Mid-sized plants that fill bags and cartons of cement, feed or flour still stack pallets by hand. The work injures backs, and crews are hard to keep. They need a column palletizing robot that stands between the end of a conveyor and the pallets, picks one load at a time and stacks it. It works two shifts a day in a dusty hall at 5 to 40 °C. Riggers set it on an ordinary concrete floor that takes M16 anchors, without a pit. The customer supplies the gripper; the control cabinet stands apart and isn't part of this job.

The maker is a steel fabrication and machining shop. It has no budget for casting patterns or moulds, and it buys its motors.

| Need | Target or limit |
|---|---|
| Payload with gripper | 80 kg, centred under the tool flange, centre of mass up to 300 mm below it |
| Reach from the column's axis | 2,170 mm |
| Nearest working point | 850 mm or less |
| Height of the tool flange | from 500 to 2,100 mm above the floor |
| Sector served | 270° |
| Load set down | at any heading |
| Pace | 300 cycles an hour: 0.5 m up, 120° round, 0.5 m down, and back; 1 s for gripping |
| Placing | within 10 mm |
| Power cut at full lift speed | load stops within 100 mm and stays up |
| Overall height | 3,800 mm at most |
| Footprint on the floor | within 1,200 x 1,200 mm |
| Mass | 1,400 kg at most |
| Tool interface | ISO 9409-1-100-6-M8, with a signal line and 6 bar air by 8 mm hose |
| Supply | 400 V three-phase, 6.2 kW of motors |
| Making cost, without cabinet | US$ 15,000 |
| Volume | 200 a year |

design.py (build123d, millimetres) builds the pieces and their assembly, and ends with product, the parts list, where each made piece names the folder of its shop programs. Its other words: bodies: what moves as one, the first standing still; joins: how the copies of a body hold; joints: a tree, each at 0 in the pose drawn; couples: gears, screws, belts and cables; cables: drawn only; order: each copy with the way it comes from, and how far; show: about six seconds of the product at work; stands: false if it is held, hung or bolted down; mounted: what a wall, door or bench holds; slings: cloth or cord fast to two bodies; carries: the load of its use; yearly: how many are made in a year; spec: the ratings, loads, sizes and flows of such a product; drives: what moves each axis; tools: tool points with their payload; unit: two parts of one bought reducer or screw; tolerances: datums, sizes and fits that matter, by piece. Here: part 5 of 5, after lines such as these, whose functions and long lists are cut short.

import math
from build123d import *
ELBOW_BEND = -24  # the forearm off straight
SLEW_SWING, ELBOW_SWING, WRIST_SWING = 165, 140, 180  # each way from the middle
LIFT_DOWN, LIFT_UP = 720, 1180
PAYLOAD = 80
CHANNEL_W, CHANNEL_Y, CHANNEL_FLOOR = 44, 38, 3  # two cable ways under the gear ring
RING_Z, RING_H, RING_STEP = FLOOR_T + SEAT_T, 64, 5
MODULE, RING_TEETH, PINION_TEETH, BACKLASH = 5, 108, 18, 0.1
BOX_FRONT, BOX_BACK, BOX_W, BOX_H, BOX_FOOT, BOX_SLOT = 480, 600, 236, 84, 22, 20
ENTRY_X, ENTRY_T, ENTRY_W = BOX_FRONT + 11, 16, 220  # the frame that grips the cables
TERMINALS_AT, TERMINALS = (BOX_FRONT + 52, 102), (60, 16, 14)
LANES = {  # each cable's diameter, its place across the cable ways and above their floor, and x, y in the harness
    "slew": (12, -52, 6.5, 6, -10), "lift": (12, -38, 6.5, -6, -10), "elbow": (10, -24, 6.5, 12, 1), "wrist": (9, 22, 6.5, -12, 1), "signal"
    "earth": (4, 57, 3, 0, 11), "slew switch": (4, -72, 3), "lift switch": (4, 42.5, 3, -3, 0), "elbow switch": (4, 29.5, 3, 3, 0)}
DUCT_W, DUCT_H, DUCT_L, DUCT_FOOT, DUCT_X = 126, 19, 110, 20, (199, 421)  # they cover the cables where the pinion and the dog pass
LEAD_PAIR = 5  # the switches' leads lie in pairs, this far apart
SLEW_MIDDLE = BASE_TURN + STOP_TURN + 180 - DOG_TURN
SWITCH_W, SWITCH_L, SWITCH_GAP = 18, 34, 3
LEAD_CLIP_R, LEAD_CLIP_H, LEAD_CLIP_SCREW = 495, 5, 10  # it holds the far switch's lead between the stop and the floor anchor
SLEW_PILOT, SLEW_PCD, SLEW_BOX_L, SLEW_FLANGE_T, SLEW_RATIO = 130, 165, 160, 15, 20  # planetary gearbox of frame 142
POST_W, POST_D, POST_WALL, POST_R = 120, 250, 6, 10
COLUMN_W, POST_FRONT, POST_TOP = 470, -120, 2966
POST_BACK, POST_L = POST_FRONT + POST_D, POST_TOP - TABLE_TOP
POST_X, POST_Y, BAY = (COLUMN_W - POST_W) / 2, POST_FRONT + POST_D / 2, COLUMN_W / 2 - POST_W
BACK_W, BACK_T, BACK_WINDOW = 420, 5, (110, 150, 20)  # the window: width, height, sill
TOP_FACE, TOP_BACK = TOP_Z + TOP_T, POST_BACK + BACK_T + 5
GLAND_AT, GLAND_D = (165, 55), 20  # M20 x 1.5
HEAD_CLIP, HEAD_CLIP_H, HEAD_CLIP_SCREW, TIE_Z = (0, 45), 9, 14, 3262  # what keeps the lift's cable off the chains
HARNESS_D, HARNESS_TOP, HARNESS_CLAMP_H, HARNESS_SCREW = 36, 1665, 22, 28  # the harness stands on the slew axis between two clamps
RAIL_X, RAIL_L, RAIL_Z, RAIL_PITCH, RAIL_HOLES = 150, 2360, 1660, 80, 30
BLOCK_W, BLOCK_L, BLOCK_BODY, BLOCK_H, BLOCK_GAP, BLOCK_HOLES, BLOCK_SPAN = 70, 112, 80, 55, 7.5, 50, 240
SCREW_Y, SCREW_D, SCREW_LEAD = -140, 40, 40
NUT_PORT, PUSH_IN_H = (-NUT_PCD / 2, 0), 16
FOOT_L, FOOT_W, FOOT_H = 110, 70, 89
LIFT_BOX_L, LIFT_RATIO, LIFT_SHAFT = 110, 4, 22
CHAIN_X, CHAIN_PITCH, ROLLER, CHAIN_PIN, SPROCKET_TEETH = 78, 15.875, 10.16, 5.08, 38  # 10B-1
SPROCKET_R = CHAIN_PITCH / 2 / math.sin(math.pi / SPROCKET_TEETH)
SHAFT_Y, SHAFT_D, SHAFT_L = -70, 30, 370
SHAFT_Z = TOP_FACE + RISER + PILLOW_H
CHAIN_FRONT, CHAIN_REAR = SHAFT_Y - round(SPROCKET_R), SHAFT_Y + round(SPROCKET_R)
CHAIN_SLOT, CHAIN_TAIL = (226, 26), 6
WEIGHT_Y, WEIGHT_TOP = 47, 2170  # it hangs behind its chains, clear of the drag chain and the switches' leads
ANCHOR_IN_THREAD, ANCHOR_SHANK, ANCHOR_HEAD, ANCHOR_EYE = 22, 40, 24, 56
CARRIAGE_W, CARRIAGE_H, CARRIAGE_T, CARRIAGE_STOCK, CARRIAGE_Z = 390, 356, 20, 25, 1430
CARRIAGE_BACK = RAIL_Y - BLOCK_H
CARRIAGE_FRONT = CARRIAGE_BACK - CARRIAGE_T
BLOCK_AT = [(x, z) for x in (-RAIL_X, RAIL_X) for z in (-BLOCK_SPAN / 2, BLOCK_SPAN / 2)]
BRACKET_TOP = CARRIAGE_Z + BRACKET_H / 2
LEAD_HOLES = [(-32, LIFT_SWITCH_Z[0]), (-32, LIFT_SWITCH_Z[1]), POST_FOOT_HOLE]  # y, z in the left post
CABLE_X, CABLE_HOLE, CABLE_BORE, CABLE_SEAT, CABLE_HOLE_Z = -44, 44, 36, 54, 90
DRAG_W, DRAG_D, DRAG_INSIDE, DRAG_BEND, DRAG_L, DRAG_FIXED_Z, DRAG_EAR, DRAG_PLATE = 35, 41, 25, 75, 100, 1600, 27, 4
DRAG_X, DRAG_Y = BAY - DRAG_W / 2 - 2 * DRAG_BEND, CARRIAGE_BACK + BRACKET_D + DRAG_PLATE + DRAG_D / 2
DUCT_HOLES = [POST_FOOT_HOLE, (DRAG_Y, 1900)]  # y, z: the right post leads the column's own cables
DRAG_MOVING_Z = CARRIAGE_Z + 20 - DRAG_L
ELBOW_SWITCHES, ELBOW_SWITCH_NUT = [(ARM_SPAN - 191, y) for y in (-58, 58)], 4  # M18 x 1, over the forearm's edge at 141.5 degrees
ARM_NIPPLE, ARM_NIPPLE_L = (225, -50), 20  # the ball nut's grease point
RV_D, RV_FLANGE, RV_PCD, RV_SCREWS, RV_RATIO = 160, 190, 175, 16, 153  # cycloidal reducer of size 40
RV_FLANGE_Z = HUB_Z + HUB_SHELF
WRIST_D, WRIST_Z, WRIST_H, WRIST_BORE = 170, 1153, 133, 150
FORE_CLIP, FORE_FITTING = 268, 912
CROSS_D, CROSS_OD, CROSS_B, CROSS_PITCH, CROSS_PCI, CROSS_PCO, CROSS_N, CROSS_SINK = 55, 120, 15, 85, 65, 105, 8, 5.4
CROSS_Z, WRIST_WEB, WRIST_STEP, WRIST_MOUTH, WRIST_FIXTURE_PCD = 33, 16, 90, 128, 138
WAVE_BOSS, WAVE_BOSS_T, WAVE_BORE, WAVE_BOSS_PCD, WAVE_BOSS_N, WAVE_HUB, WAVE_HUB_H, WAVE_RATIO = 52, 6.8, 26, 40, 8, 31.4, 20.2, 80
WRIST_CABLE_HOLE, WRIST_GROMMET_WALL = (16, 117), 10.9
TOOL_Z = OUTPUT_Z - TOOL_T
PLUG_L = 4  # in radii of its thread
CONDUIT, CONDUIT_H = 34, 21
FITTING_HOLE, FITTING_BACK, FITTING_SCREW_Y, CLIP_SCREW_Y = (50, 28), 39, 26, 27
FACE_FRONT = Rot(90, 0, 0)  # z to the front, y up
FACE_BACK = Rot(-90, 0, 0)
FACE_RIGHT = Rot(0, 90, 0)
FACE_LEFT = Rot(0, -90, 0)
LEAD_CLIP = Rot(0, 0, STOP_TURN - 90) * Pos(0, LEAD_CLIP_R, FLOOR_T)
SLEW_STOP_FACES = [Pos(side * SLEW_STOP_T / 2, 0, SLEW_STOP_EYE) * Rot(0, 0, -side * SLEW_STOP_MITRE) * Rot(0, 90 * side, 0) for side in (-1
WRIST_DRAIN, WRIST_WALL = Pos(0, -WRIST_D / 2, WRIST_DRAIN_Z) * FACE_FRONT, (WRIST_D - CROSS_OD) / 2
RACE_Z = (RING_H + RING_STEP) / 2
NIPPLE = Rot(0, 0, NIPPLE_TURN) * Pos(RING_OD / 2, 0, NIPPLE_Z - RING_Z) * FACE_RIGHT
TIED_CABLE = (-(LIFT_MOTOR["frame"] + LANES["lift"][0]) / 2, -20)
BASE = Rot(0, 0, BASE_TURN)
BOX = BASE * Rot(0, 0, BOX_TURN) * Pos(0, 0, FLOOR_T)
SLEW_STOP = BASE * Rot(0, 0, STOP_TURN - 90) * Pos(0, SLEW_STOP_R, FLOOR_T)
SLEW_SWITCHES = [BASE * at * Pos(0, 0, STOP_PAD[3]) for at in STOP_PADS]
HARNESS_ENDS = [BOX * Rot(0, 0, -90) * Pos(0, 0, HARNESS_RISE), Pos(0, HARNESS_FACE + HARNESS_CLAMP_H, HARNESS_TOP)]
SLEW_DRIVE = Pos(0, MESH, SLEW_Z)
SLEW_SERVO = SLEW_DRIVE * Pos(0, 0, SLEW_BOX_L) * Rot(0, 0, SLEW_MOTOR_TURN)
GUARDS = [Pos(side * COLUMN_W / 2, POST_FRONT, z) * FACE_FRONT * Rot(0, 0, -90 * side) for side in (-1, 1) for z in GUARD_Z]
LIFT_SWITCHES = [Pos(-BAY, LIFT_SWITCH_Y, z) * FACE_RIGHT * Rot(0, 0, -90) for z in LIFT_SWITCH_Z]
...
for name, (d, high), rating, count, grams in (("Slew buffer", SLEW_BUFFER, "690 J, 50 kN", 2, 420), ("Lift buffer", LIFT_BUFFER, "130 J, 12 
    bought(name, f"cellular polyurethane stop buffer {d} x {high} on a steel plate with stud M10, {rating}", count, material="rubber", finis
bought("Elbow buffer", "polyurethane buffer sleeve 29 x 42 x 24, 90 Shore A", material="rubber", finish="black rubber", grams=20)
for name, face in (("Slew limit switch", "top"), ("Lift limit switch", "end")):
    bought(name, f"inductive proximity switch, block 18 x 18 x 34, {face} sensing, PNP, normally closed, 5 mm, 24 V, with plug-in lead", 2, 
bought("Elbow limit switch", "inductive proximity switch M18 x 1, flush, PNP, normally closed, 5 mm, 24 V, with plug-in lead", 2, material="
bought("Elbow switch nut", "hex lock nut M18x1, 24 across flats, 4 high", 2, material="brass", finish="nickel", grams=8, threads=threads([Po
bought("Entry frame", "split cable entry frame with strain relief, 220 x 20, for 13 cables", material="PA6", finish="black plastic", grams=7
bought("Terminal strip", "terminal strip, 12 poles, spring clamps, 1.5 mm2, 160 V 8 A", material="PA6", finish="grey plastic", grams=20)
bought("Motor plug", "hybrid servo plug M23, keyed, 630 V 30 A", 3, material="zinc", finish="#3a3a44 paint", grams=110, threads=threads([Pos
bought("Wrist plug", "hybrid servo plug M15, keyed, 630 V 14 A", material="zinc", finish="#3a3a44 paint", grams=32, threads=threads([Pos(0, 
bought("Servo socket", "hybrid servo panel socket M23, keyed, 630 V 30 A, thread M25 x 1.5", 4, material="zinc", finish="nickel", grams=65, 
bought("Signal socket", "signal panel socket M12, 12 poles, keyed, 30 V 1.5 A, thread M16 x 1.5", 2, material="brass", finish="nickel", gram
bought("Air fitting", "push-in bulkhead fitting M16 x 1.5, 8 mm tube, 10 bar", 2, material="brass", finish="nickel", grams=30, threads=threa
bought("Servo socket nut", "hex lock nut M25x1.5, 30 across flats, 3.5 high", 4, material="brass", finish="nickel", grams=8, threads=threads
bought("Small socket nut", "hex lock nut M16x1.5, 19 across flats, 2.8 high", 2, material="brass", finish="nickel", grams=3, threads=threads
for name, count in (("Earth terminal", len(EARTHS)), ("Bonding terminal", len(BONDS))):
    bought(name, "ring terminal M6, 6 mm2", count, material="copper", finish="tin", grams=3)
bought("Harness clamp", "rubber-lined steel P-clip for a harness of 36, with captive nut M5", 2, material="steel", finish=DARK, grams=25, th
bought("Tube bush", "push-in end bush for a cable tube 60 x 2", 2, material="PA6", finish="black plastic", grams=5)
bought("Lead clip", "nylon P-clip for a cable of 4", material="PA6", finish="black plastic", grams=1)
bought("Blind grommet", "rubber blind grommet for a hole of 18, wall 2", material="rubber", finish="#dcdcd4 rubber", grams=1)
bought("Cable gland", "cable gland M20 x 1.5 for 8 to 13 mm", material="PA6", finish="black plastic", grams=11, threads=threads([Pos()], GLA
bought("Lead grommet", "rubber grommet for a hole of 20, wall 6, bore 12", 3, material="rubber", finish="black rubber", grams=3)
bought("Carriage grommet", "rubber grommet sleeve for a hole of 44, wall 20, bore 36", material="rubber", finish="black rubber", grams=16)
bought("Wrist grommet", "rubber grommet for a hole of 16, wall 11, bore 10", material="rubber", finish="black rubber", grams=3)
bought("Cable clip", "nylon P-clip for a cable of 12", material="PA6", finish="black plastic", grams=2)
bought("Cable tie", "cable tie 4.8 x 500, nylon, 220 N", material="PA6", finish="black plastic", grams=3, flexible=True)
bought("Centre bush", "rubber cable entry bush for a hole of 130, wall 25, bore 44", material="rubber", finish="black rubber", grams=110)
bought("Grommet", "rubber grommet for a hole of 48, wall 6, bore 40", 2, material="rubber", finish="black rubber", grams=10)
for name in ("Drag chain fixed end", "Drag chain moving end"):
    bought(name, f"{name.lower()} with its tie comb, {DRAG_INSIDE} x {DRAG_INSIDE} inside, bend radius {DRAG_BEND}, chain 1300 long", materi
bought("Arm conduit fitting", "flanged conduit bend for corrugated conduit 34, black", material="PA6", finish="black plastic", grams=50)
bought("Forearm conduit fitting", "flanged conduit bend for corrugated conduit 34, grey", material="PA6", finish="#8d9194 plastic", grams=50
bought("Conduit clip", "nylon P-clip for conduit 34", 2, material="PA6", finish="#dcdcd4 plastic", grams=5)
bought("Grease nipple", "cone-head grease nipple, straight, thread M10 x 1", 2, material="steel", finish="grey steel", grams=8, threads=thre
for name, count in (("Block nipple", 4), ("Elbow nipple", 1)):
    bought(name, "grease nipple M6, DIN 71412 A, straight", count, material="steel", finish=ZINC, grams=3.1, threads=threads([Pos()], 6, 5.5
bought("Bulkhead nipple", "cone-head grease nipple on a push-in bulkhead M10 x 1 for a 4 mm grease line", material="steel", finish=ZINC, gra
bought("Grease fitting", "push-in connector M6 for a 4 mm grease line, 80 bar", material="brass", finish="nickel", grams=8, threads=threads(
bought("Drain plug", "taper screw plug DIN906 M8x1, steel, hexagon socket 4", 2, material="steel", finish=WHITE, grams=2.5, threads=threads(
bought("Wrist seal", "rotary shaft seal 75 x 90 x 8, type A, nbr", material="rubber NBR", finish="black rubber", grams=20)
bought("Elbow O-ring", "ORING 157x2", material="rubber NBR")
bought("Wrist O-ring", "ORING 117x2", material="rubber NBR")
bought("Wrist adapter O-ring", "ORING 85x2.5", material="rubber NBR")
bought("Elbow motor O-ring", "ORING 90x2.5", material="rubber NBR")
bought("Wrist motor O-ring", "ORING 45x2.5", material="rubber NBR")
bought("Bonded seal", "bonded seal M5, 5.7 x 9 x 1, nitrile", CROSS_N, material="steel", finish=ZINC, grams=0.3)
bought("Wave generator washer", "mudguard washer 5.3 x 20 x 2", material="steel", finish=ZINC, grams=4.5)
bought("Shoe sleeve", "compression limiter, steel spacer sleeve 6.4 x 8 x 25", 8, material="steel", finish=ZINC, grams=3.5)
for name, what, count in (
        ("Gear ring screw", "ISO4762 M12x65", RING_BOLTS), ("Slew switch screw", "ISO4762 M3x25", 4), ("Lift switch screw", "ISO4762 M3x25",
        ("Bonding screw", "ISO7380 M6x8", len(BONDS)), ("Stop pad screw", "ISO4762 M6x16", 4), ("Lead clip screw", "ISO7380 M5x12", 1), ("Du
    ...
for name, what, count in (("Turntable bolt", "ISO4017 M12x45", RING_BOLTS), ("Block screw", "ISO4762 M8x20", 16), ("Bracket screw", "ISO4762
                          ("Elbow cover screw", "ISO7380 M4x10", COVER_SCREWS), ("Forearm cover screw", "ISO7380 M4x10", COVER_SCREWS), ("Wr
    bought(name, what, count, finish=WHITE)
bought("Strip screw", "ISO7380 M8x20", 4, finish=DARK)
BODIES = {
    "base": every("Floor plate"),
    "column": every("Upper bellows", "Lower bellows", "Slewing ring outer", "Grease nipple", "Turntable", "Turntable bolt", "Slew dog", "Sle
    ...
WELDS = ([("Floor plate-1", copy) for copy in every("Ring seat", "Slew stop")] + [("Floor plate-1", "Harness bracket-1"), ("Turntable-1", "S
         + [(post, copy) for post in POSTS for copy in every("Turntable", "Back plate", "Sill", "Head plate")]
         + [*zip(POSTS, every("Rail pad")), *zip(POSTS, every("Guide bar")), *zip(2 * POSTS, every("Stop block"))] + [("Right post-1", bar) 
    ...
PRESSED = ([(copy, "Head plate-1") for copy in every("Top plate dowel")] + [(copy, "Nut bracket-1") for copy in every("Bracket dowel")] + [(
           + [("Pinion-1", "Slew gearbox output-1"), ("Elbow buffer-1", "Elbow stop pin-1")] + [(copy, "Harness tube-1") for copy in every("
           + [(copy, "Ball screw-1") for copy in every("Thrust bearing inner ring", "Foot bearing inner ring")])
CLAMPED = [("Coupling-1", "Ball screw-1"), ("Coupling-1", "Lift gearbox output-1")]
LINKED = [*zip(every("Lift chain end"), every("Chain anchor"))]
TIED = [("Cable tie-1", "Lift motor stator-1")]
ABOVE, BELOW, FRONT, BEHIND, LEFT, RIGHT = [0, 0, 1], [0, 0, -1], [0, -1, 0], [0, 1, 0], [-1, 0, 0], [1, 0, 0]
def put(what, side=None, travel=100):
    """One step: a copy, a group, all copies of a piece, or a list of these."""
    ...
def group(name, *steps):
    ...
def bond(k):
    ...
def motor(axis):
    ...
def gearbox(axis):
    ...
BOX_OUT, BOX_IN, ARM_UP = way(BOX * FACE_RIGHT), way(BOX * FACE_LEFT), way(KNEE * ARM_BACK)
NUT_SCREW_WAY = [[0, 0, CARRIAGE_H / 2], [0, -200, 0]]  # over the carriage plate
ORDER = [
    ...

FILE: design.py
    put(["Stop pad", "Lead clip", "Cable duct"], ABOVE), put(["Stop pad screw", "Lead clip screw", "Duct screw"], ABOVE), put("Slew limit switch", ABOVE), put("Slew switch screw", ABOVE),
    *[put(copy, way(SLEW_STOP * face), 20) for copy, face in zip(every("Slew buffer"), SLEW_STOP_FACES)],
    put("Harness clamp-1", BOX_OUT, 30), put("Harness clamp screw-1", BOX_IN, 30),
    put(["Slewing ring gear", "Slewing ring outer"], ABOVE), put("Gear ring screw", ABOVE), put("Grease nipple-1", way(NIPPLE), 20),
    group("panel", put("Connector panel"), put(["Servo socket", "Signal socket-1", "Air fitting-1"], BOX_OUT, 30), put(["Servo socket nut", "Small socket nut"], BOX_IN, 50)),
    put("@panel", ABOVE), put(every("Box screw")[:2], ABOVE), put("Earth terminal", ABOVE), put("Earth screw", ABOVE),
    put(["Entry frame", "Terminal strip"], ABOVE), put(["Entry frame screw", "Terminal strip screw"], ABOVE), put("Connector hood", ABOVE), put(every("Box screw")[2:], ABOVE),

    group("left post", put("Left post"), put("Rail pad-1", FRONT), put(["Guide bar-1", *every("Stop block")[::2]], RIGHT)),
    group("right post", put("Right post"), put("Rail pad-2", FRONT), put(["Guide bar-2", "Chain guide", *every("Stop block")[1::2], *every("Harness bracket")[1:]], LEFT), put("Harness tube", BEHIND)),
    group("column", put("Turntable"), put("@left post", ABOVE), put("@right post", ABOVE), put("Back plate", BEHIND), put("Slew dog", ABOVE), put("Sill", FRONT), put("Head plate", ABOVE),
          put(["Tube bush-2", *every("Lift buffer")[:2]], ABOVE, 20), put(["Tube bush-1", *every("Lift buffer")[2:]], BELOW, 20),
          put("Lift limit switch", RIGHT, 40), put("Lift switch screw", RIGHT, 40), put("Grommet", LEFT, 30), put("Lead grommet", RIGHT, 30), put("Centre bush", ABOVE, 40), *bond(0), *bond(1),
          put("Drag chain fixed end", LEFT, 60), put("Fixed end screw", LEFT, 30), put("Harness clamp-2", BEHIND, 30), put("Harness clamp screw-2", FRONT, 30), put(every("Edge guard")[::2], FRONT), put(every("Edge guard")[1::2], FRONT),
          *[{"put": [copy], "path": [[0, -16, 0], [-math.copysign(40, at.position.X), 0, 0], [0, -100, 0]]} for copy, at in zip(every("Bellows guide"), GUARDS)], put("Guard screw", FRONT), put("Grease nipple-2", ABOVE, 20)),
    put("@column", ABOVE, 200), put("Turntable bolt", ABOVE),
    group("slew gearing", put(gearbox("Slew")), put("Pinion", BELOW), put("End washer", BELOW), put("Pinion screw, thread lock", BELOW)),
    put("@slew gearing", ABOVE, 150), put("Slew gearbox screw", ABOVE, 200), put(motor("Slew"), ABOVE), put("Slew motor screw", ABOVE, 310), put("Motor plug-1", BELOW, 20),
    put("Rail", FRONT), put("Rail screw", FRONT),
    *[{"put": [copy], "path": [[0, 0, RAIL_Z + math.copysign(RAIL_L + BLOCK_L + 8, z) / 2 - CARRIAGE_Z - z], [0, -150, 0]]} for copy, (_, z) in zip(every("Rail block"), BLOCK_AT)],  # over the rails' ends
    put("Foot housing", ABOVE, 40), put("Foot housing screw", ABOVE, 120),  # tightened once the screw has centred the housing, with the carriage at its lowest

    group("counterweight", put("End slab-1"), *[put(copy, ABOVE) for copy in every("Weight slab")], put("End slab-2", ABOVE), put("Tie rod", ABOVE, 800),
          *[put(every(name)[k * COUNT[name] // 2:(k + 1) * COUNT[name] // 2], side) for k, side in enumerate((BELOW, ABOVE)) for name in ("Tie rod washer", "Tie rod nut", "Guide shoe", "Shoe sleeve", "Shoe washer", "Shoe screw")]),
    group("rear anchors", put("Chain anchor-3"), put("Anchor nut-3", BELOW, 50)),
    group("other rear anchor", put("Chain anchor-4"), put("Anchor nut-4", BELOW, 50)),
    # Until nut and chains hold them, the counterweight is bolted to the back plate and the inner arm rests on its lower buffers; the steps leave that and the hoist out
    put("@counterweight", ABOVE, 1600), put("@rear anchors", ABOVE), put("@other rear anchor", ABOVE),

    group("inner arm", put("Arm floor"), put("Elbow hub", FRONT), put("Arm side-1", LEFT), put("Arm side-2", RIGHT), put("Pin block", ABOVE), put("Arm back", ABOVE), put("Carriage plate", BEHIND),
          put("Elbow stop pin", BELOW, 140), put("Stop pin screw", BELOW, 150), put("Elbow buffer", BELOW, 30), put("Bulkhead nipple", BELOW, 30), put("Block nipple", FRONT, 20), *bond(2), *bond(3),
          put("Elbow limit switch", BELOW), put("Elbow switch nut", BELOW, 20), put("Carriage grommet", BEHIND, 40), put("Nut bracket", BEHIND), put("Bracket screw", FRONT), put("Bracket dowel", FRONT), put("Drag chain moving end", BEHIND), put("Moving end screw", BEHIND)),
    group("front anchor", put("Chain anchor-1"), put("Anchor nut-1", BELOW, 50)),
    group("other front anchor", put("Chain anchor-2"), put("Anchor nut-2", BELOW, 50)),
    put("@inner arm", FRONT, 250), put("Block screw", FRONT), put("@front anchor", ABOVE), put("@other front anchor", ABOVE),

    group("head", put("Top plate"), put("Drive stand", ABOVE), put(["Thrust bearing outer ring-2", "Thrust bearing inner ring-2"], BELOW), put(["Thrust bearing outer ring-1", "Thrust bearing inner ring-1"], BELOW),
          put("Bearing cap", BELOW), put("Bearing cap screw", BELOW), put(["Ball screw", "Ball nut"], BELOW, 150), put("Lock nut", ABOVE, 150),
          put(["Foot bearing outer ring-1", "Foot bearing inner ring-1"], BELOW), put("Foot inner spacer", BELOW), put("Foot outer spacer", BELOW), put(["Foot bearing outer ring-2", "Foot bearing inner ring-2"], BELOW),
          put("Foot lock nut", BELOW, 20), put("Coupling", ABOVE, 150), put(gearbox("Lift"), ABOVE), put("Tie bolt", BELOW, 200)),
    put("@head", ABOVE, 2700), put("Top plate dowel", ABOVE), put("Top plate screw", ABOVE), {"put": every("Ball nut screw")[2:], "path": NUT_SCREW_WAY}, {"put": every("Ball nut screw")[:2], "path": NUT_SCREW_WAY}, put("Cable gland", ABOVE),
    {"put": every("Grease fitting"), "path": NUT_SCREW_WAY}, put(motor("Lift"), ABOVE), put("Lift motor screw", ABOVE, 230), put("Motor plug-2", FRONT, 30), put("Cable clip", ABOVE, 30), put("Cable clip screw", ABOVE, 30), {"put": every("Cable tie"), "in_place": "tied"},
    group("cross shaft", put("Sprocket shaft"), put("Sprocket key", ABOVE, 20), put("Sprocket-1", LEFT, 150), put("Sprocket-2", RIGHT, 150), put("Sprocket set screw", ABOVE, 30),
          put(["Pillow block housing-1", "Pillow block inner ring-1"], LEFT), put(["Pillow block housing-2", "Pillow block inner ring-2"], RIGHT), put("Pillow block set screw", ABOVE, 30)),
    put("Riser", ABOVE), put("@cross shaft", ABOVE, 450), put("Pillow block washer", ABOVE), put("Pillow block bolt", ABOVE, 120), {"put": every("Lift chain end"), "in_place": "threaded"},

    group("elbow reducer", put(["Elbow reducer output", "Elbow reducer case"]), put("Reducer dowel", BELOW, 30)),  # the carrier's back lies on the anvil, so its bearings take no force
    put("@elbow reducer", ABOVE, 200), put("Elbow O-ring", ABOVE), put("Elbow adapter", ABOVE), put("Reducer case screw", ABOVE, 150),
    put("Elbow nipple", ABOVE), put("Drain plug-1", BELOW, 20), put("Elbow cover", ABOVE), put("Elbow cover screw", ABOVE), put("Blind grommet", ABOVE, 20),
    group("elbow motor", put(motor("Elbow")), put("Elbow reducer input gear", BELOW), put("Input gear screw", BELOW)),
    put("Elbow motor O-ring", ABOVE), put("@elbow motor", ABOVE, 200), put("Elbow motor screw", ABOVE, 180), put("Motor plug-3", BEHIND, 30),
    group("output hub", put("Output hub"), put("Tool flange dowel", BELOW, 30)),  # the bare hub stands on the anvil with the cup's seat
    group("wrist spline", put("Spline ring"), put("Wrist O-ring", BELOW), put("Circular spline", BELOW), put("Circular spline screw", BELOW)),
    group("wrist drive", put("Wrist adapter"), put("Wrist fill plug", ABOVE, 20), put("Wrist motor O-ring", ABOVE), put(motor("Wrist"), ABOVE), put("Wrist motor screw", ABOVE, 150),
          put("Wave generator", BELOW), put("Wave generator washer", BELOW), put("Wave generator screw, thread lock", BELOW), put("Wrist plug", BELOW, 12)),
    group("forearm", put("Forearm floor"), put("Forearm hub", way(FOREARM * FACE_LEFT)), put("Hub flange", ABOVE), put("Wrist hub", way(FOREARM * FACE_RIGHT)), put("Forearm side-1", way(FOREARM * FACE_FRONT)), put("Forearm side-2", way(FOREARM * FACE_BACK)),
          put("Forearm top", ABOVE), *bond(4), put("Drain plug-2", way(WRIST * WRIST_DRAIN), 20),
          put(["Signal socket-2", "Air fitting-2"], ABOVE), put("Wrist seal", BELOW), put(["Wrist bearing outer ring", "Wrist bearing inner ring"], ABOVE, 150), put("Wrist bearing screw", ABOVE, 150),
          put("@output hub", BELOW), put("Bonded seal", BELOW), put("Output hub screw", BELOW), put("Flexspline", ABOVE, 150), put("Clamp ring", ABOVE, 150), put("Flexspline screw", ABOVE, 150),
          put("@wrist spline", ABOVE), put("Spline ring screw", ABOVE), put("Wrist adapter O-ring", ABOVE), put("@wrist drive", ABOVE), put("Wrist adapter screw", ABOVE),
          put("Wrist grommet", way(FOREARM * FACE_RIGHT), 20), put("Wrist cover", ABOVE, 150), put("Wrist cover screw", ABOVE), put("Tool flange", BELOW), put("Tool flange screw", BELOW)),
    put("@forearm", BELOW), put("Reducer output screw", BELOW, 200), put("Forearm cover", BELOW), put("Forearm cover screw", BELOW),
    put(["Arm conduit fitting", "Conduit clip-1"], ARM_UP, 60), put("Arm conduit screw", ARM_UP, 40), put(["Forearm conduit fitting", "Conduit clip-2"], ABOVE), put("Forearm conduit screw", ABOVE),
    put("Hand cover", BELOW, 30), put("Hand cover screw", BELOW, 30),
    {"put": every("Upper bellows", "Lower bellows"), "in_place": "opened"},
    put(every("Bellows screw, thread lock")[:2], ABOVE, 30), put(every("Bellows screw, thread lock")[2:], BELOW, 30), put("Clamp strip", FRONT, 30), put("Strip screw", FRONT, 40),
]


def via(body, frame, point, heading):
    """A point of a cable's way and its direction there, both given in a frame."""
    along = ((frame * Pos(*heading)).position - frame.position).normalized()
    return [body, xyz(frame * Pos(*point)), [round(v, 3) + 0.0 for v in along]]


def cable(d, finish, *ways):
    return {"d": d, "finish": finish, "through": [point for part in ways for point in part]}


HERE = Pos()


def terminal(k):
    return BOX * Pos(TERMINALS_AT[0] + 3.5 * (k - 5.5), TERMINALS_AT[1] - TERMINALS[1] / 2, TERMINALS[2] / 2) * FACE_FRONT


def through_the_floor(name, second=0):
    """Through the entry frame, the ducts and the way under the gear ring, then up the slew axis from clamp to clamp."""
    _, lane, high, *place = LANES[name]
    low = CHANNEL_FLOOR + high + LEAD_PAIR * second
    entry = [via("base", BOX, (x, lane, low), LEFT) for x in (ENTRY_X + ENTRY_T / 2 + 1, BOX_FRONT - 1)]
    if not place:
        return entry
    x, y = place[0], place[1] + LEAD_PAIR * second
    return entry + [via("base", BOX, (DUCT_X[0] - DUCT_L / 4, lane, low), LEFT), via("base", BOX, (y + 55, -x, low), LEFT), via("base", HARNESS_ENDS[0], (x, y, 0), ABOVE), via("column", HARNESS_ENDS[1], (x, y, 6), ABOVE)]


def from_box(name, second=0):
    """From its socket or terminal."""
    first = {"slew switch": 0, "lift switch": 2, "elbow switch": 5, "signal": 4}
    start = via("base", terminal(first[name] + second), (0, 0, 0), ABOVE) if name in first else via("base", SOCKET[name], (0, 0, -12), BELOW)
    over = [via("base", BOX, (TERMINALS_AT[0] - 15, -40, 36 + LEAD_PAIR * second), FRONT)] * (name == "slew switch")
    return [start, *over, *through_the_floor(name, second)]


def into_the_post(a, b):
    """From the top of the harness, over the arm's cables and through the right post's upper grommet."""
    y, z = DUCT_HOLES[1]
    return [via("column", HERE, (-16 - a, y + b, z - 100), ABOVE), *[via("column", HERE, (BAY + x, y + b, z + a), RIGHT) for x in (-15, 12)]]


def down_the_post(a, b):
    """Down the right post, and out at its foot behind the counterweight's rods."""
    (foot_y, foot_z), (y, z) = DUCT_HOLES
    return into_the_post(a, b) + [via("column", HERE, (POST_X + a, y + b, z - 50), BELOW), via("column", HERE, (POST_X + a, foot_y + b, foot_z + 50), BELOW), *[via("column", HERE, (BAY + x, foot_y + b, foot_z - a), LEFT) for x in (12, -15)]]


def through_the_carriage(a, b):
    return [via("carriage", HERE, (CABLE_X + a, y, CARRIAGE_Z + CABLE_HOLE_Z + b), FRONT) for y in (CARRIAGE_BACK + 10, CARRIAGE_FRONT - 5)]


def through_the_chain(a, b):
    """Through the drag chain and the carriage plate; a and b place the cable in the bundle."""
    return [*[via("column", HERE, (BAY - DRAG_W / 2 - a, DRAG_Y + b, DRAG_FIXED_Z + z), BELOW) for z in (DRAG_L, 0)], *[via("carriage", HERE, (DRAG_X + a, DRAG_Y + b, DRAG_MOVING_Z + z), ABOVE) for z in (0, DRAG_L)],
            via("carriage", HERE, (CABLE_X + a, SCREW_Y, CARRIAGE_Z + CABLE_HOLE_Z + b), FRONT), *through_the_carriage(a, b)]


def to_the_arm(a, b):
    """From the top of the harness in an arch to the drag chain."""
    return [via("column", HERE, (x, DRAG_Y + b, HARNESS_TOP + 115), heading) for x, heading in ((a, ABOVE), (BAY - DRAG_W / 2 - a, BELOW))] + through_the_chain(a, b)


def conduit(a=0, b=0):
    """Along the inner arm, in an arch over the elbow and along the forearm."""
    shift = Pos(a, 0, b)
    return [via("carriage", FITTINGS[0], (10, a, CONDUIT_H + b), RIGHT), via("carriage", CLIPS[0], (0, a, CONDUIT_H + b), RIGHT), via("carriage", ELBOW * shift, (-56, 260, 1478), (-0.1, -1, 0.2)),
            via("carriage", ELBOW * shift, (-68, 150, 1560), (0, -0.7, 1)), via("carriage", ELBOW * shift, (-50, 10, 1604), (0.1, -1, 0)), via("forearm", FOREARM, (155, a, 1576 + b), (1, 0, -0.7)),
            via("forearm", FOREARM, (206 + b, a, 1470), (-0.1, 0, -1)), via("forearm", FOREARM, (199 + b, a, 1378), (0.05, 0, -1)), via("forearm", CLIPS[1], (0, -a, CONDUIT_H + b), LEFT), via("forearm", FITTINGS[1], (10, -a, CONDUIT_H + b), LEFT)]


def into_conduit(a, b):
    return [via("carriage", FITTINGS[0], (-FITTING_BACK - 5 - b, a, 0), (0.65, 0, 0.76))]


def out_of_conduit(a, b):
    return [via("forearm", FITTINGS[1], (-FITTING_BACK - 5 - b, -a, 0), (-0.65, 0, -0.76))]


def to_tool_port(k):
    """In a loop inside the forearm, and up into the port."""
    return [via("forearm", FORE_TOP, (FORE_FITTING + 20, -15 - 5 * k, -85 - 12 * k), LEFT), via("forearm", TOOL_PORT[k], (0, 0, -12), ABOVE)]


def lug(body, at):
    return [via(body, at, (20, 0, 2.8), RIGHT)]


def to_plug(name, body):
    return [via(body, PLUG[name], (0, 0, PLUG_L * SERVOS[name][1]["socket"] / 2), BELOW)]


def chain_way(x):
    """From the carriage over a sprocket to the counterweight."""
    end = ANCHOR_EYE - ANCHOR_IN_THREAD + CHAIN_TAIL * CHAIN_PITCH
    return [via("carriage", HERE, (x, CHAIN_FRONT, BRACKET_TOP + end), ABOVE), *[via("column", Pos(x, SHAFT_Y, SHAFT_Z) * Rot(-turn, 0, 0), (0, -SPROCKET_R - 9, 0), ABOVE) for turn in range(0, 181, 30)],
            via("counterweight", HERE, (x, CHAIN_REAR, WEIGHT_TOP + end), BELOW)]


def from_switch(body, at):
    return [via(body, at, (-SWITCH_L, 0, SWITCH_W / 2), LEFT)]


def round_the_box(k):
    return [via("base", BOX, (BOX_FRONT - 18, -92, 8 + LEAD_PAIR * k), FRONT)]


def down_the_left_post(k):
    """A lift switch's lead, from its hole to the post's foot."""
    (y, z), (foot_y, foot_z), shift = LEAD_HOLES[k], LEAD_HOLES[2], 4 * k - 2
    return [via("column", HERE, (-BAY - POST_WALL / 2, y, z), LEFT), via("column", HERE, (-BAY - 30, y + shift, z - 40), BELOW), via("column", HERE, (-BAY - 30, foot_y + shift, foot_z + 40), BELOW),
            via("column", HERE, (-BAY - POST_WALL / 2, foot_y + shift, foot_z), RIGHT)]


def back(points):
    return [[body, point, [0.0 - v for v in heading]] for body, point, heading in points[::-1]]


# Supply, all from the cabinet, which isn't drawn.
#   400 V three-phase, 16 A breaker -> slew drive, 6 A rated and 18 A peak -> socket 1 -> 12 mm hybrid cable (4 x 2.5 mm2, brake pair, encoder pair) -> slew motor, brake and encoder
#                                   -> lift drive, 7 A and 21 A -> socket 2 -> 12 mm hybrid cable (4 x 2.5 mm2, brake pair, encoder pair) -> lift motor, brake and encoder
#                                   -> elbow drive, 3 A and 9 A -> socket 3 -> 10 mm hybrid cable (4 x 1 mm2, brake pair, encoder pair) -> elbow motor, brake and encoder
#                                   -> wrist drive, 1.5 A and 4.5 A -> socket 4 -> 9 mm hybrid cable (4 x 0.75 mm2, brake pair, encoder pair) -> wrist motor, brake and encoder
#   24 V, 5 A -> safety relay -> the drives' brake outputs: slew 1 A, lift 0.6 A, elbow 0.6 A, wrist 0.3 A
#             -> 1 A fuse -> socket 5 -> terminal strip -> six limit switches, each to a controller input, and a 7 mm cable (supply and four signals) to the tool's socket
#   Air, 6 bar -> 8 mm hose -> the tool's fitting; the valves are the gripper's. The hose is drawn as a cable, so no flow is listed
#   Earth: socket 1 -> floor plate -> column -> inner arm -> forearm, by 4 mm2 conductors, each end on a stud of its own on a spot that is masked from the paint.
# Stopping: a stop button, the gate or a limit switch opens the two-channel stop circuit. The drives ramp down under power into their braking resistors; after 0.5 s the safety relay
# takes the torque off and drops all four brakes (stop category 1). If the power fails the brakes close at once, and stop the loaded robot from full speed by themselves:
# the slew in 13 degrees (2,400 N m), the lift in 53 mm, the elbow in 16 degrees (920 N m), each after 50 ms of closing.
# The controller's ramps are 4 rad/s2 on the slew, which the straight elbow holds with 970 N m (3.8 where the slew starts to brake with the elbow bent by about 23 degrees), and 2.5 m/s2 on the lift, which tilts the elbow's reducer with 1,420 N m.
# All are torsion cables. The slew twists the 1.58 m between the harness clamps, by 105 degrees a metre each way. Each cable is drawn in with its crimped contacts loose,
# by the ducts, the open bay, the drag chain and the hand holes, and these are then clicked into plug and socket.
CABLES = [
    *[cable(10, DARK, chain_way(x)) for x in (-CHAIN_X, CHAIN_X)],  # the roller chains
    cable(DRAG_W, "black plastic", [via("column", HERE, (BAY - DRAG_W / 2, DRAG_Y, DRAG_FIXED_Z), BELOW), via("carriage", HERE, (DRAG_X, DRAG_Y, DRAG_MOVING_Z), ABOVE)]),
    cable(CONDUIT, "#565b60 plastic", conduit()),
    cable(HARNESS_D, "black plastic", [via(body, at, (0, 0, 0), ABOVE) for body, at in zip(("base", "column"), HARNESS_ENDS)]),  # the harness' loose braided sleeve
    cable(12, "black rubber", from_box("slew"), down_the_post(-4, 7), [via("column", HERE, (30, 95, 180), LEFT), via("column", HERE, (-30, POST_BACK + BACK_T, 235), (-0.5, 0.6, 1))], to_plug("slew", "column")),

    cable(12, "black rubber", from_box("lift"), into_the_post(4, -7), [
        via("column", HERE, (POST_X, DRAG_Y - 7, DUCT_HOLES[1][1] + 55), ABOVE),
        via("column", HERE, (*GLAND_AT, POST_TOP - 100), ABOVE), via("column", HERE, (*GLAND_AT, TOP_FACE + 26), ABOVE), via("column", HERE, (120, 80, TOP_FACE + 70), (-1, 0.3, 0)), via("column", HERE, (45, 100, TOP_FACE + 25), (-1, 0, -0.4)),
        via("column", LIFT_CLIP, (0, 0, HEAD_CLIP_H), LEFT), via("column", HERE, (0, -10, TOP_FACE + 80), ABOVE), via("column", HERE, (-30, -50, TIE_Z - 35), (-0.5, -0.8, 0.3)),
        via("column", SCREW, (TIED_CABLE[0] - 1, 25, TIE_Z - 32), FRONT), via("column", SCREW, (*TIED_CABLE, TIE_Z), (0, -0.4, 1)), via("column", HERE, (-42, -240, 3305), (0.2, -1, 0.6)),
        via("column", HERE, (-16, -300, 3372), (0.15, -0.1, 1))], to_plug("lift", "column")),
    cable(10, "black rubber", from_box("elbow"), to_the_arm(6, 5), into_conduit(6, 5), conduit(6, 5)[:3], to_plug("elbow", "carriage")),  # the conduit's tee for it isn't drawn
    cable(9, "black rubber", from_box("wrist"), to_the_arm(-6, 5), into_conduit(-6, 5), conduit(-6, 5), out_of_conduit(-6, 5), [via("forearm", WRIST, (-WRIST_D / 2, 0, WRIST_CABLE_HOLE[1]), RIGHT)], to_plug("wrist", "forearm")),
    cable(7, "grey plastic", from_box("signal"), to_the_arm(6, -5), into_conduit(6, -5), conduit(6, -5), out_of_conduit(6, -5), to_tool_port(0)),
    cable(8, "blue plastic", from_box("air"), to_the_arm(-6, -5), into_conduit(-6, -5), conduit(-6, -5), out_of_conduit(-6, -5), to_tool_port(1)),
    cable(4, "grey plastic", from_box("slew switch"), round_the_box(0), [via("base", SLEW_SWITCHES[1], (-60, 0, -3), BEHIND), via("base", BASE * LEAD_CLIP, (0, 0, LEAD_CLIP_H), RIGHT), via("base", SLEW_SWITCHES[0], (-60, -25, 0), BEHIND)],
          back(from_switch("base", SLEW_SWITCHES[0]))),
    cable(4, "grey plastic", from_box("slew switch", 1), round_the_box(1), [via("base", SLEW_SWITCHES[1], (-52, -16, 9), BEHIND)], back(from_switch("base", SLEW_SWITCHES[1]))),
    *[cable(4, "grey plastic", from_box("lift switch", k), down_the_post(-10, -4 - 5 * k), back(from_switch("column", at) + down_the_left_post(k))) for k, at in enumerate(LIFT_SWITCHES)],
    *[cable(4, "grey plastic", from_box("elbow switch", k), to_the_arm(0, 20 * k - 10), [via("carriage", ARM, (x - 80, y, 90), RIGHT), via("carriage", ARM, (x, y, 48 - ELBOW_SWITCH_NUT), BELOW)]) for k, (x, y) in enumerate(ELBOW_SWITCHES)],
    *[cable(4, "#b5c41e plastic", *ways) for ways in (
        (lug("base", EARTHS[0]), [via("base", SOCKET["slew"], (0, 0, -12), ABOVE)]),
        (lug("base", EARTHS[1]), through_the_floor("earth"), into_the_post(12, 2)[:1], back(lug("column", BONDS[0]))),
        (lug("column", BONDS[1]), through_the_chain(0, 0), back(lug("carriage", BONDS[2]))),
        (lug("carriage", BONDS[3]), [via("carriage", FITTINGS[0], (-FITTING_BACK, 8, -48), LEFT)], into_conduit(0, 0), conduit(), out_of_conduit(0, 0), [via("forearm", FITTINGS[1], (-FITTING_BACK, -8, -45), RIGHT)], back(lug("forearm", BONDS[4]))))],
    cable(4, "#dcdcd4 plastic", [via("carriage", NUT_FITTING, (0, 0, PUSH_IN_H), ABOVE)], through_the_carriage(-14, 0), [via("carriage", NUT_NIPPLE, (0, 0, -ARM_NIPPLE_L), ABOVE)]),  # the ball nut's grease line
    cable(7, "grey plastic", [via("base", SOCKET["signal"], (0, 0, -12), BELOW), via("base", terminal(9), (0, 0, 0), BELOW)]),
]

Z = [0, 0, 1]
SLEW_GEARING = RING_TEETH / PINION_TEETH


def hinge(name, on_body, moves, at, span=None, axis=Z):
    return {"name": name, "type": "hinge", "on": on_body, "moves": moves, "at": xyz(at), "axis": axis, **({"range": span} if span else {})}


def pose(slew, lift, elbow, wrist, seconds):
    return {"move": {"slew": slew, "lift": lift, "elbow": elbow, "wrist": wrist, "sprockets": round(-math.degrees(lift / SPROCKET_R), 1)}, "seconds": seconds}


product = {
    "name": "Column palletizing robot",
    "yearly": 200,
    "pieces": PIECES,
    "bodies": BODIES,
    "joins": [[a, b, how] for pairs, how in ((WELDS, "weld"), (PRESSED, "press"), (CLAMPED, "clamp"), (LINKED, "linked"), (TIED, "tie")) for a, b in pairs],
    "joints": [
        hinge("slew", "base", "column", Pos(0, 0, RING_Z + RACE_Z), [SLEW_MIDDLE - SLEW_SWING, SLEW_MIDDLE + SLEW_SWING]),
        hinge("pinion", "column", "pinion", SLEW_DRIVE),
        hinge("slew rotor", "column", "slew rotor", SLEW_SERVO),
        {"name": "lift", "type": "slide", "on": "column", "moves": "carriage", "at": [0, SCREW_Y, CARRIAGE_Z], "axis": Z, "range": [-LIFT_DOWN, LIFT_UP]},
        hinge("lift screw", "column", "lift screw", THRUST_RINGS[1]),
        hinge("lift rotor", "column", "lift rotor", LIFT_SERVO),
        {"name": "counterweight", "type": "slide", "on": "column", "moves": "counterweight", "at": xyz(WEIGHT), "axis": Z, "range": [-LIFT_UP, LIFT_DOWN]},
        hinge("sprockets", "column", "sprockets", SHAFT_ENDS[0], axis=[1, 0, 0]),
        hinge("elbow", "carriage", "forearm", ELBOW * Pos(0, 0, RV_FLANGE_Z), [-ELBOW_BEND - ELBOW_SWING, ELBOW_SWING - ELBOW_BEND]),
        hinge("elbow rotor", "carriage", "elbow rotor", ELBOW_SERVO),
        hinge("wrist", "forearm", "flange", WRIST * Pos(0, 0, CROSS_Z + CROSS_B / 2), [-WRIST_SWING, WRIST_SWING]),
        hinge("wrist rotor", "forearm", "wrist rotor", WRIST_SERVO),
    ],
    "couples": [
        {"follows": "pinion", "drive": "slew", "ratio": -SLEW_GEARING, "between": ["Pinion-1", "Slewing ring gear-1"]},
        {"follows": "slew rotor", "drive": "pinion", "ratio": SLEW_RATIO, "between": ["Slew gearbox input-1", "Slew gearbox output-1"], "unit": True},
        {"follows": "lift screw", "drive": "lift", "ratio": -360 / SCREW_LEAD, "between": ["Ball screw-1", "Ball nut-1"], "unit": True},
        {"follows": "lift rotor", "drive": "lift screw", "ratio": LIFT_RATIO, "between": ["Lift gearbox input-1", "Lift gearbox output-1"], "unit": True},
        {"follows": "counterweight", "drive": "lift", "ratio": -1, "cable": True},  # by the two roller chains
        {"follows": "elbow rotor", "drive": "elbow", "ratio": RV_RATIO, "between": ["Elbow reducer input gear-1", "Elbow reducer output-1"], "unit": True},
        {"follows": "wrist rotor", "drive": "wrist", "ratio": -WAVE_RATIO, "between": ["Wave generator-1", "Flexspline-1"], "unit": True},
    ],
    "drives": [  # the motor's torque times the ratio, less the gearing's losses
        {"joint": "slew", "by": every(*motor("Slew")), "rated": 1450, "peak": 2900, "speed": 75, "brake": True},
        {"joint": "lift", "by": every(*motor("Lift")), "rated": 4200, "peak": 10500, "speed": 500, "brake": True},
        {"joint": "elbow", "by": every(*motor("Elbow")), "rated": 390, "peak": 1000, "speed": 117, "brake": True},
        {"joint": "wrist", "by": every(*motor("Wrist")), "rated": 75, "peak": 225, "speed": 225, "brake": True},
    ],
    "tools": [{"on": "Tool flange-1", "at": xyz(WRIST * Pos(0, 0, TOOL_Z)), "payload_kg": PAYLOAD}],
    "tolerances": {"Foot housing": {"features": [{"at": [0, 0, FOOT_H / 2], "size": "H6"}]},
                   "together": [["Head plate", "Top plate"], ["Nut bracket", "Carriage plate"]]},
    "carries": [{"on": ["Tool flange-1"], "newtons": round(9.81 * PAYLOAD)}],
    "slings": [["Upper bellows-1", "column", "carriage"], ["Lower bellows-1", "column", "carriage"]],
    "cables": CABLES,
    "order": ORDER,
    "show": [
        pose(-20, -450, -15, 35, 1.4), pose(-20, 550, -15, 35, 2), pose(100, 650, 85, -150, 2), pose(100, 250, 85, -150, 0.9), pose(100, 500, 85, -150, 0.6), pose(0, 0, 0, 0, 1.8)],
    "stands": False,
    "mounted": ["Floor plate-1"],
    "spec": {"grams": 1250000, "size": [None, None, 3450], "volts": 400, "watts": 6200},
}
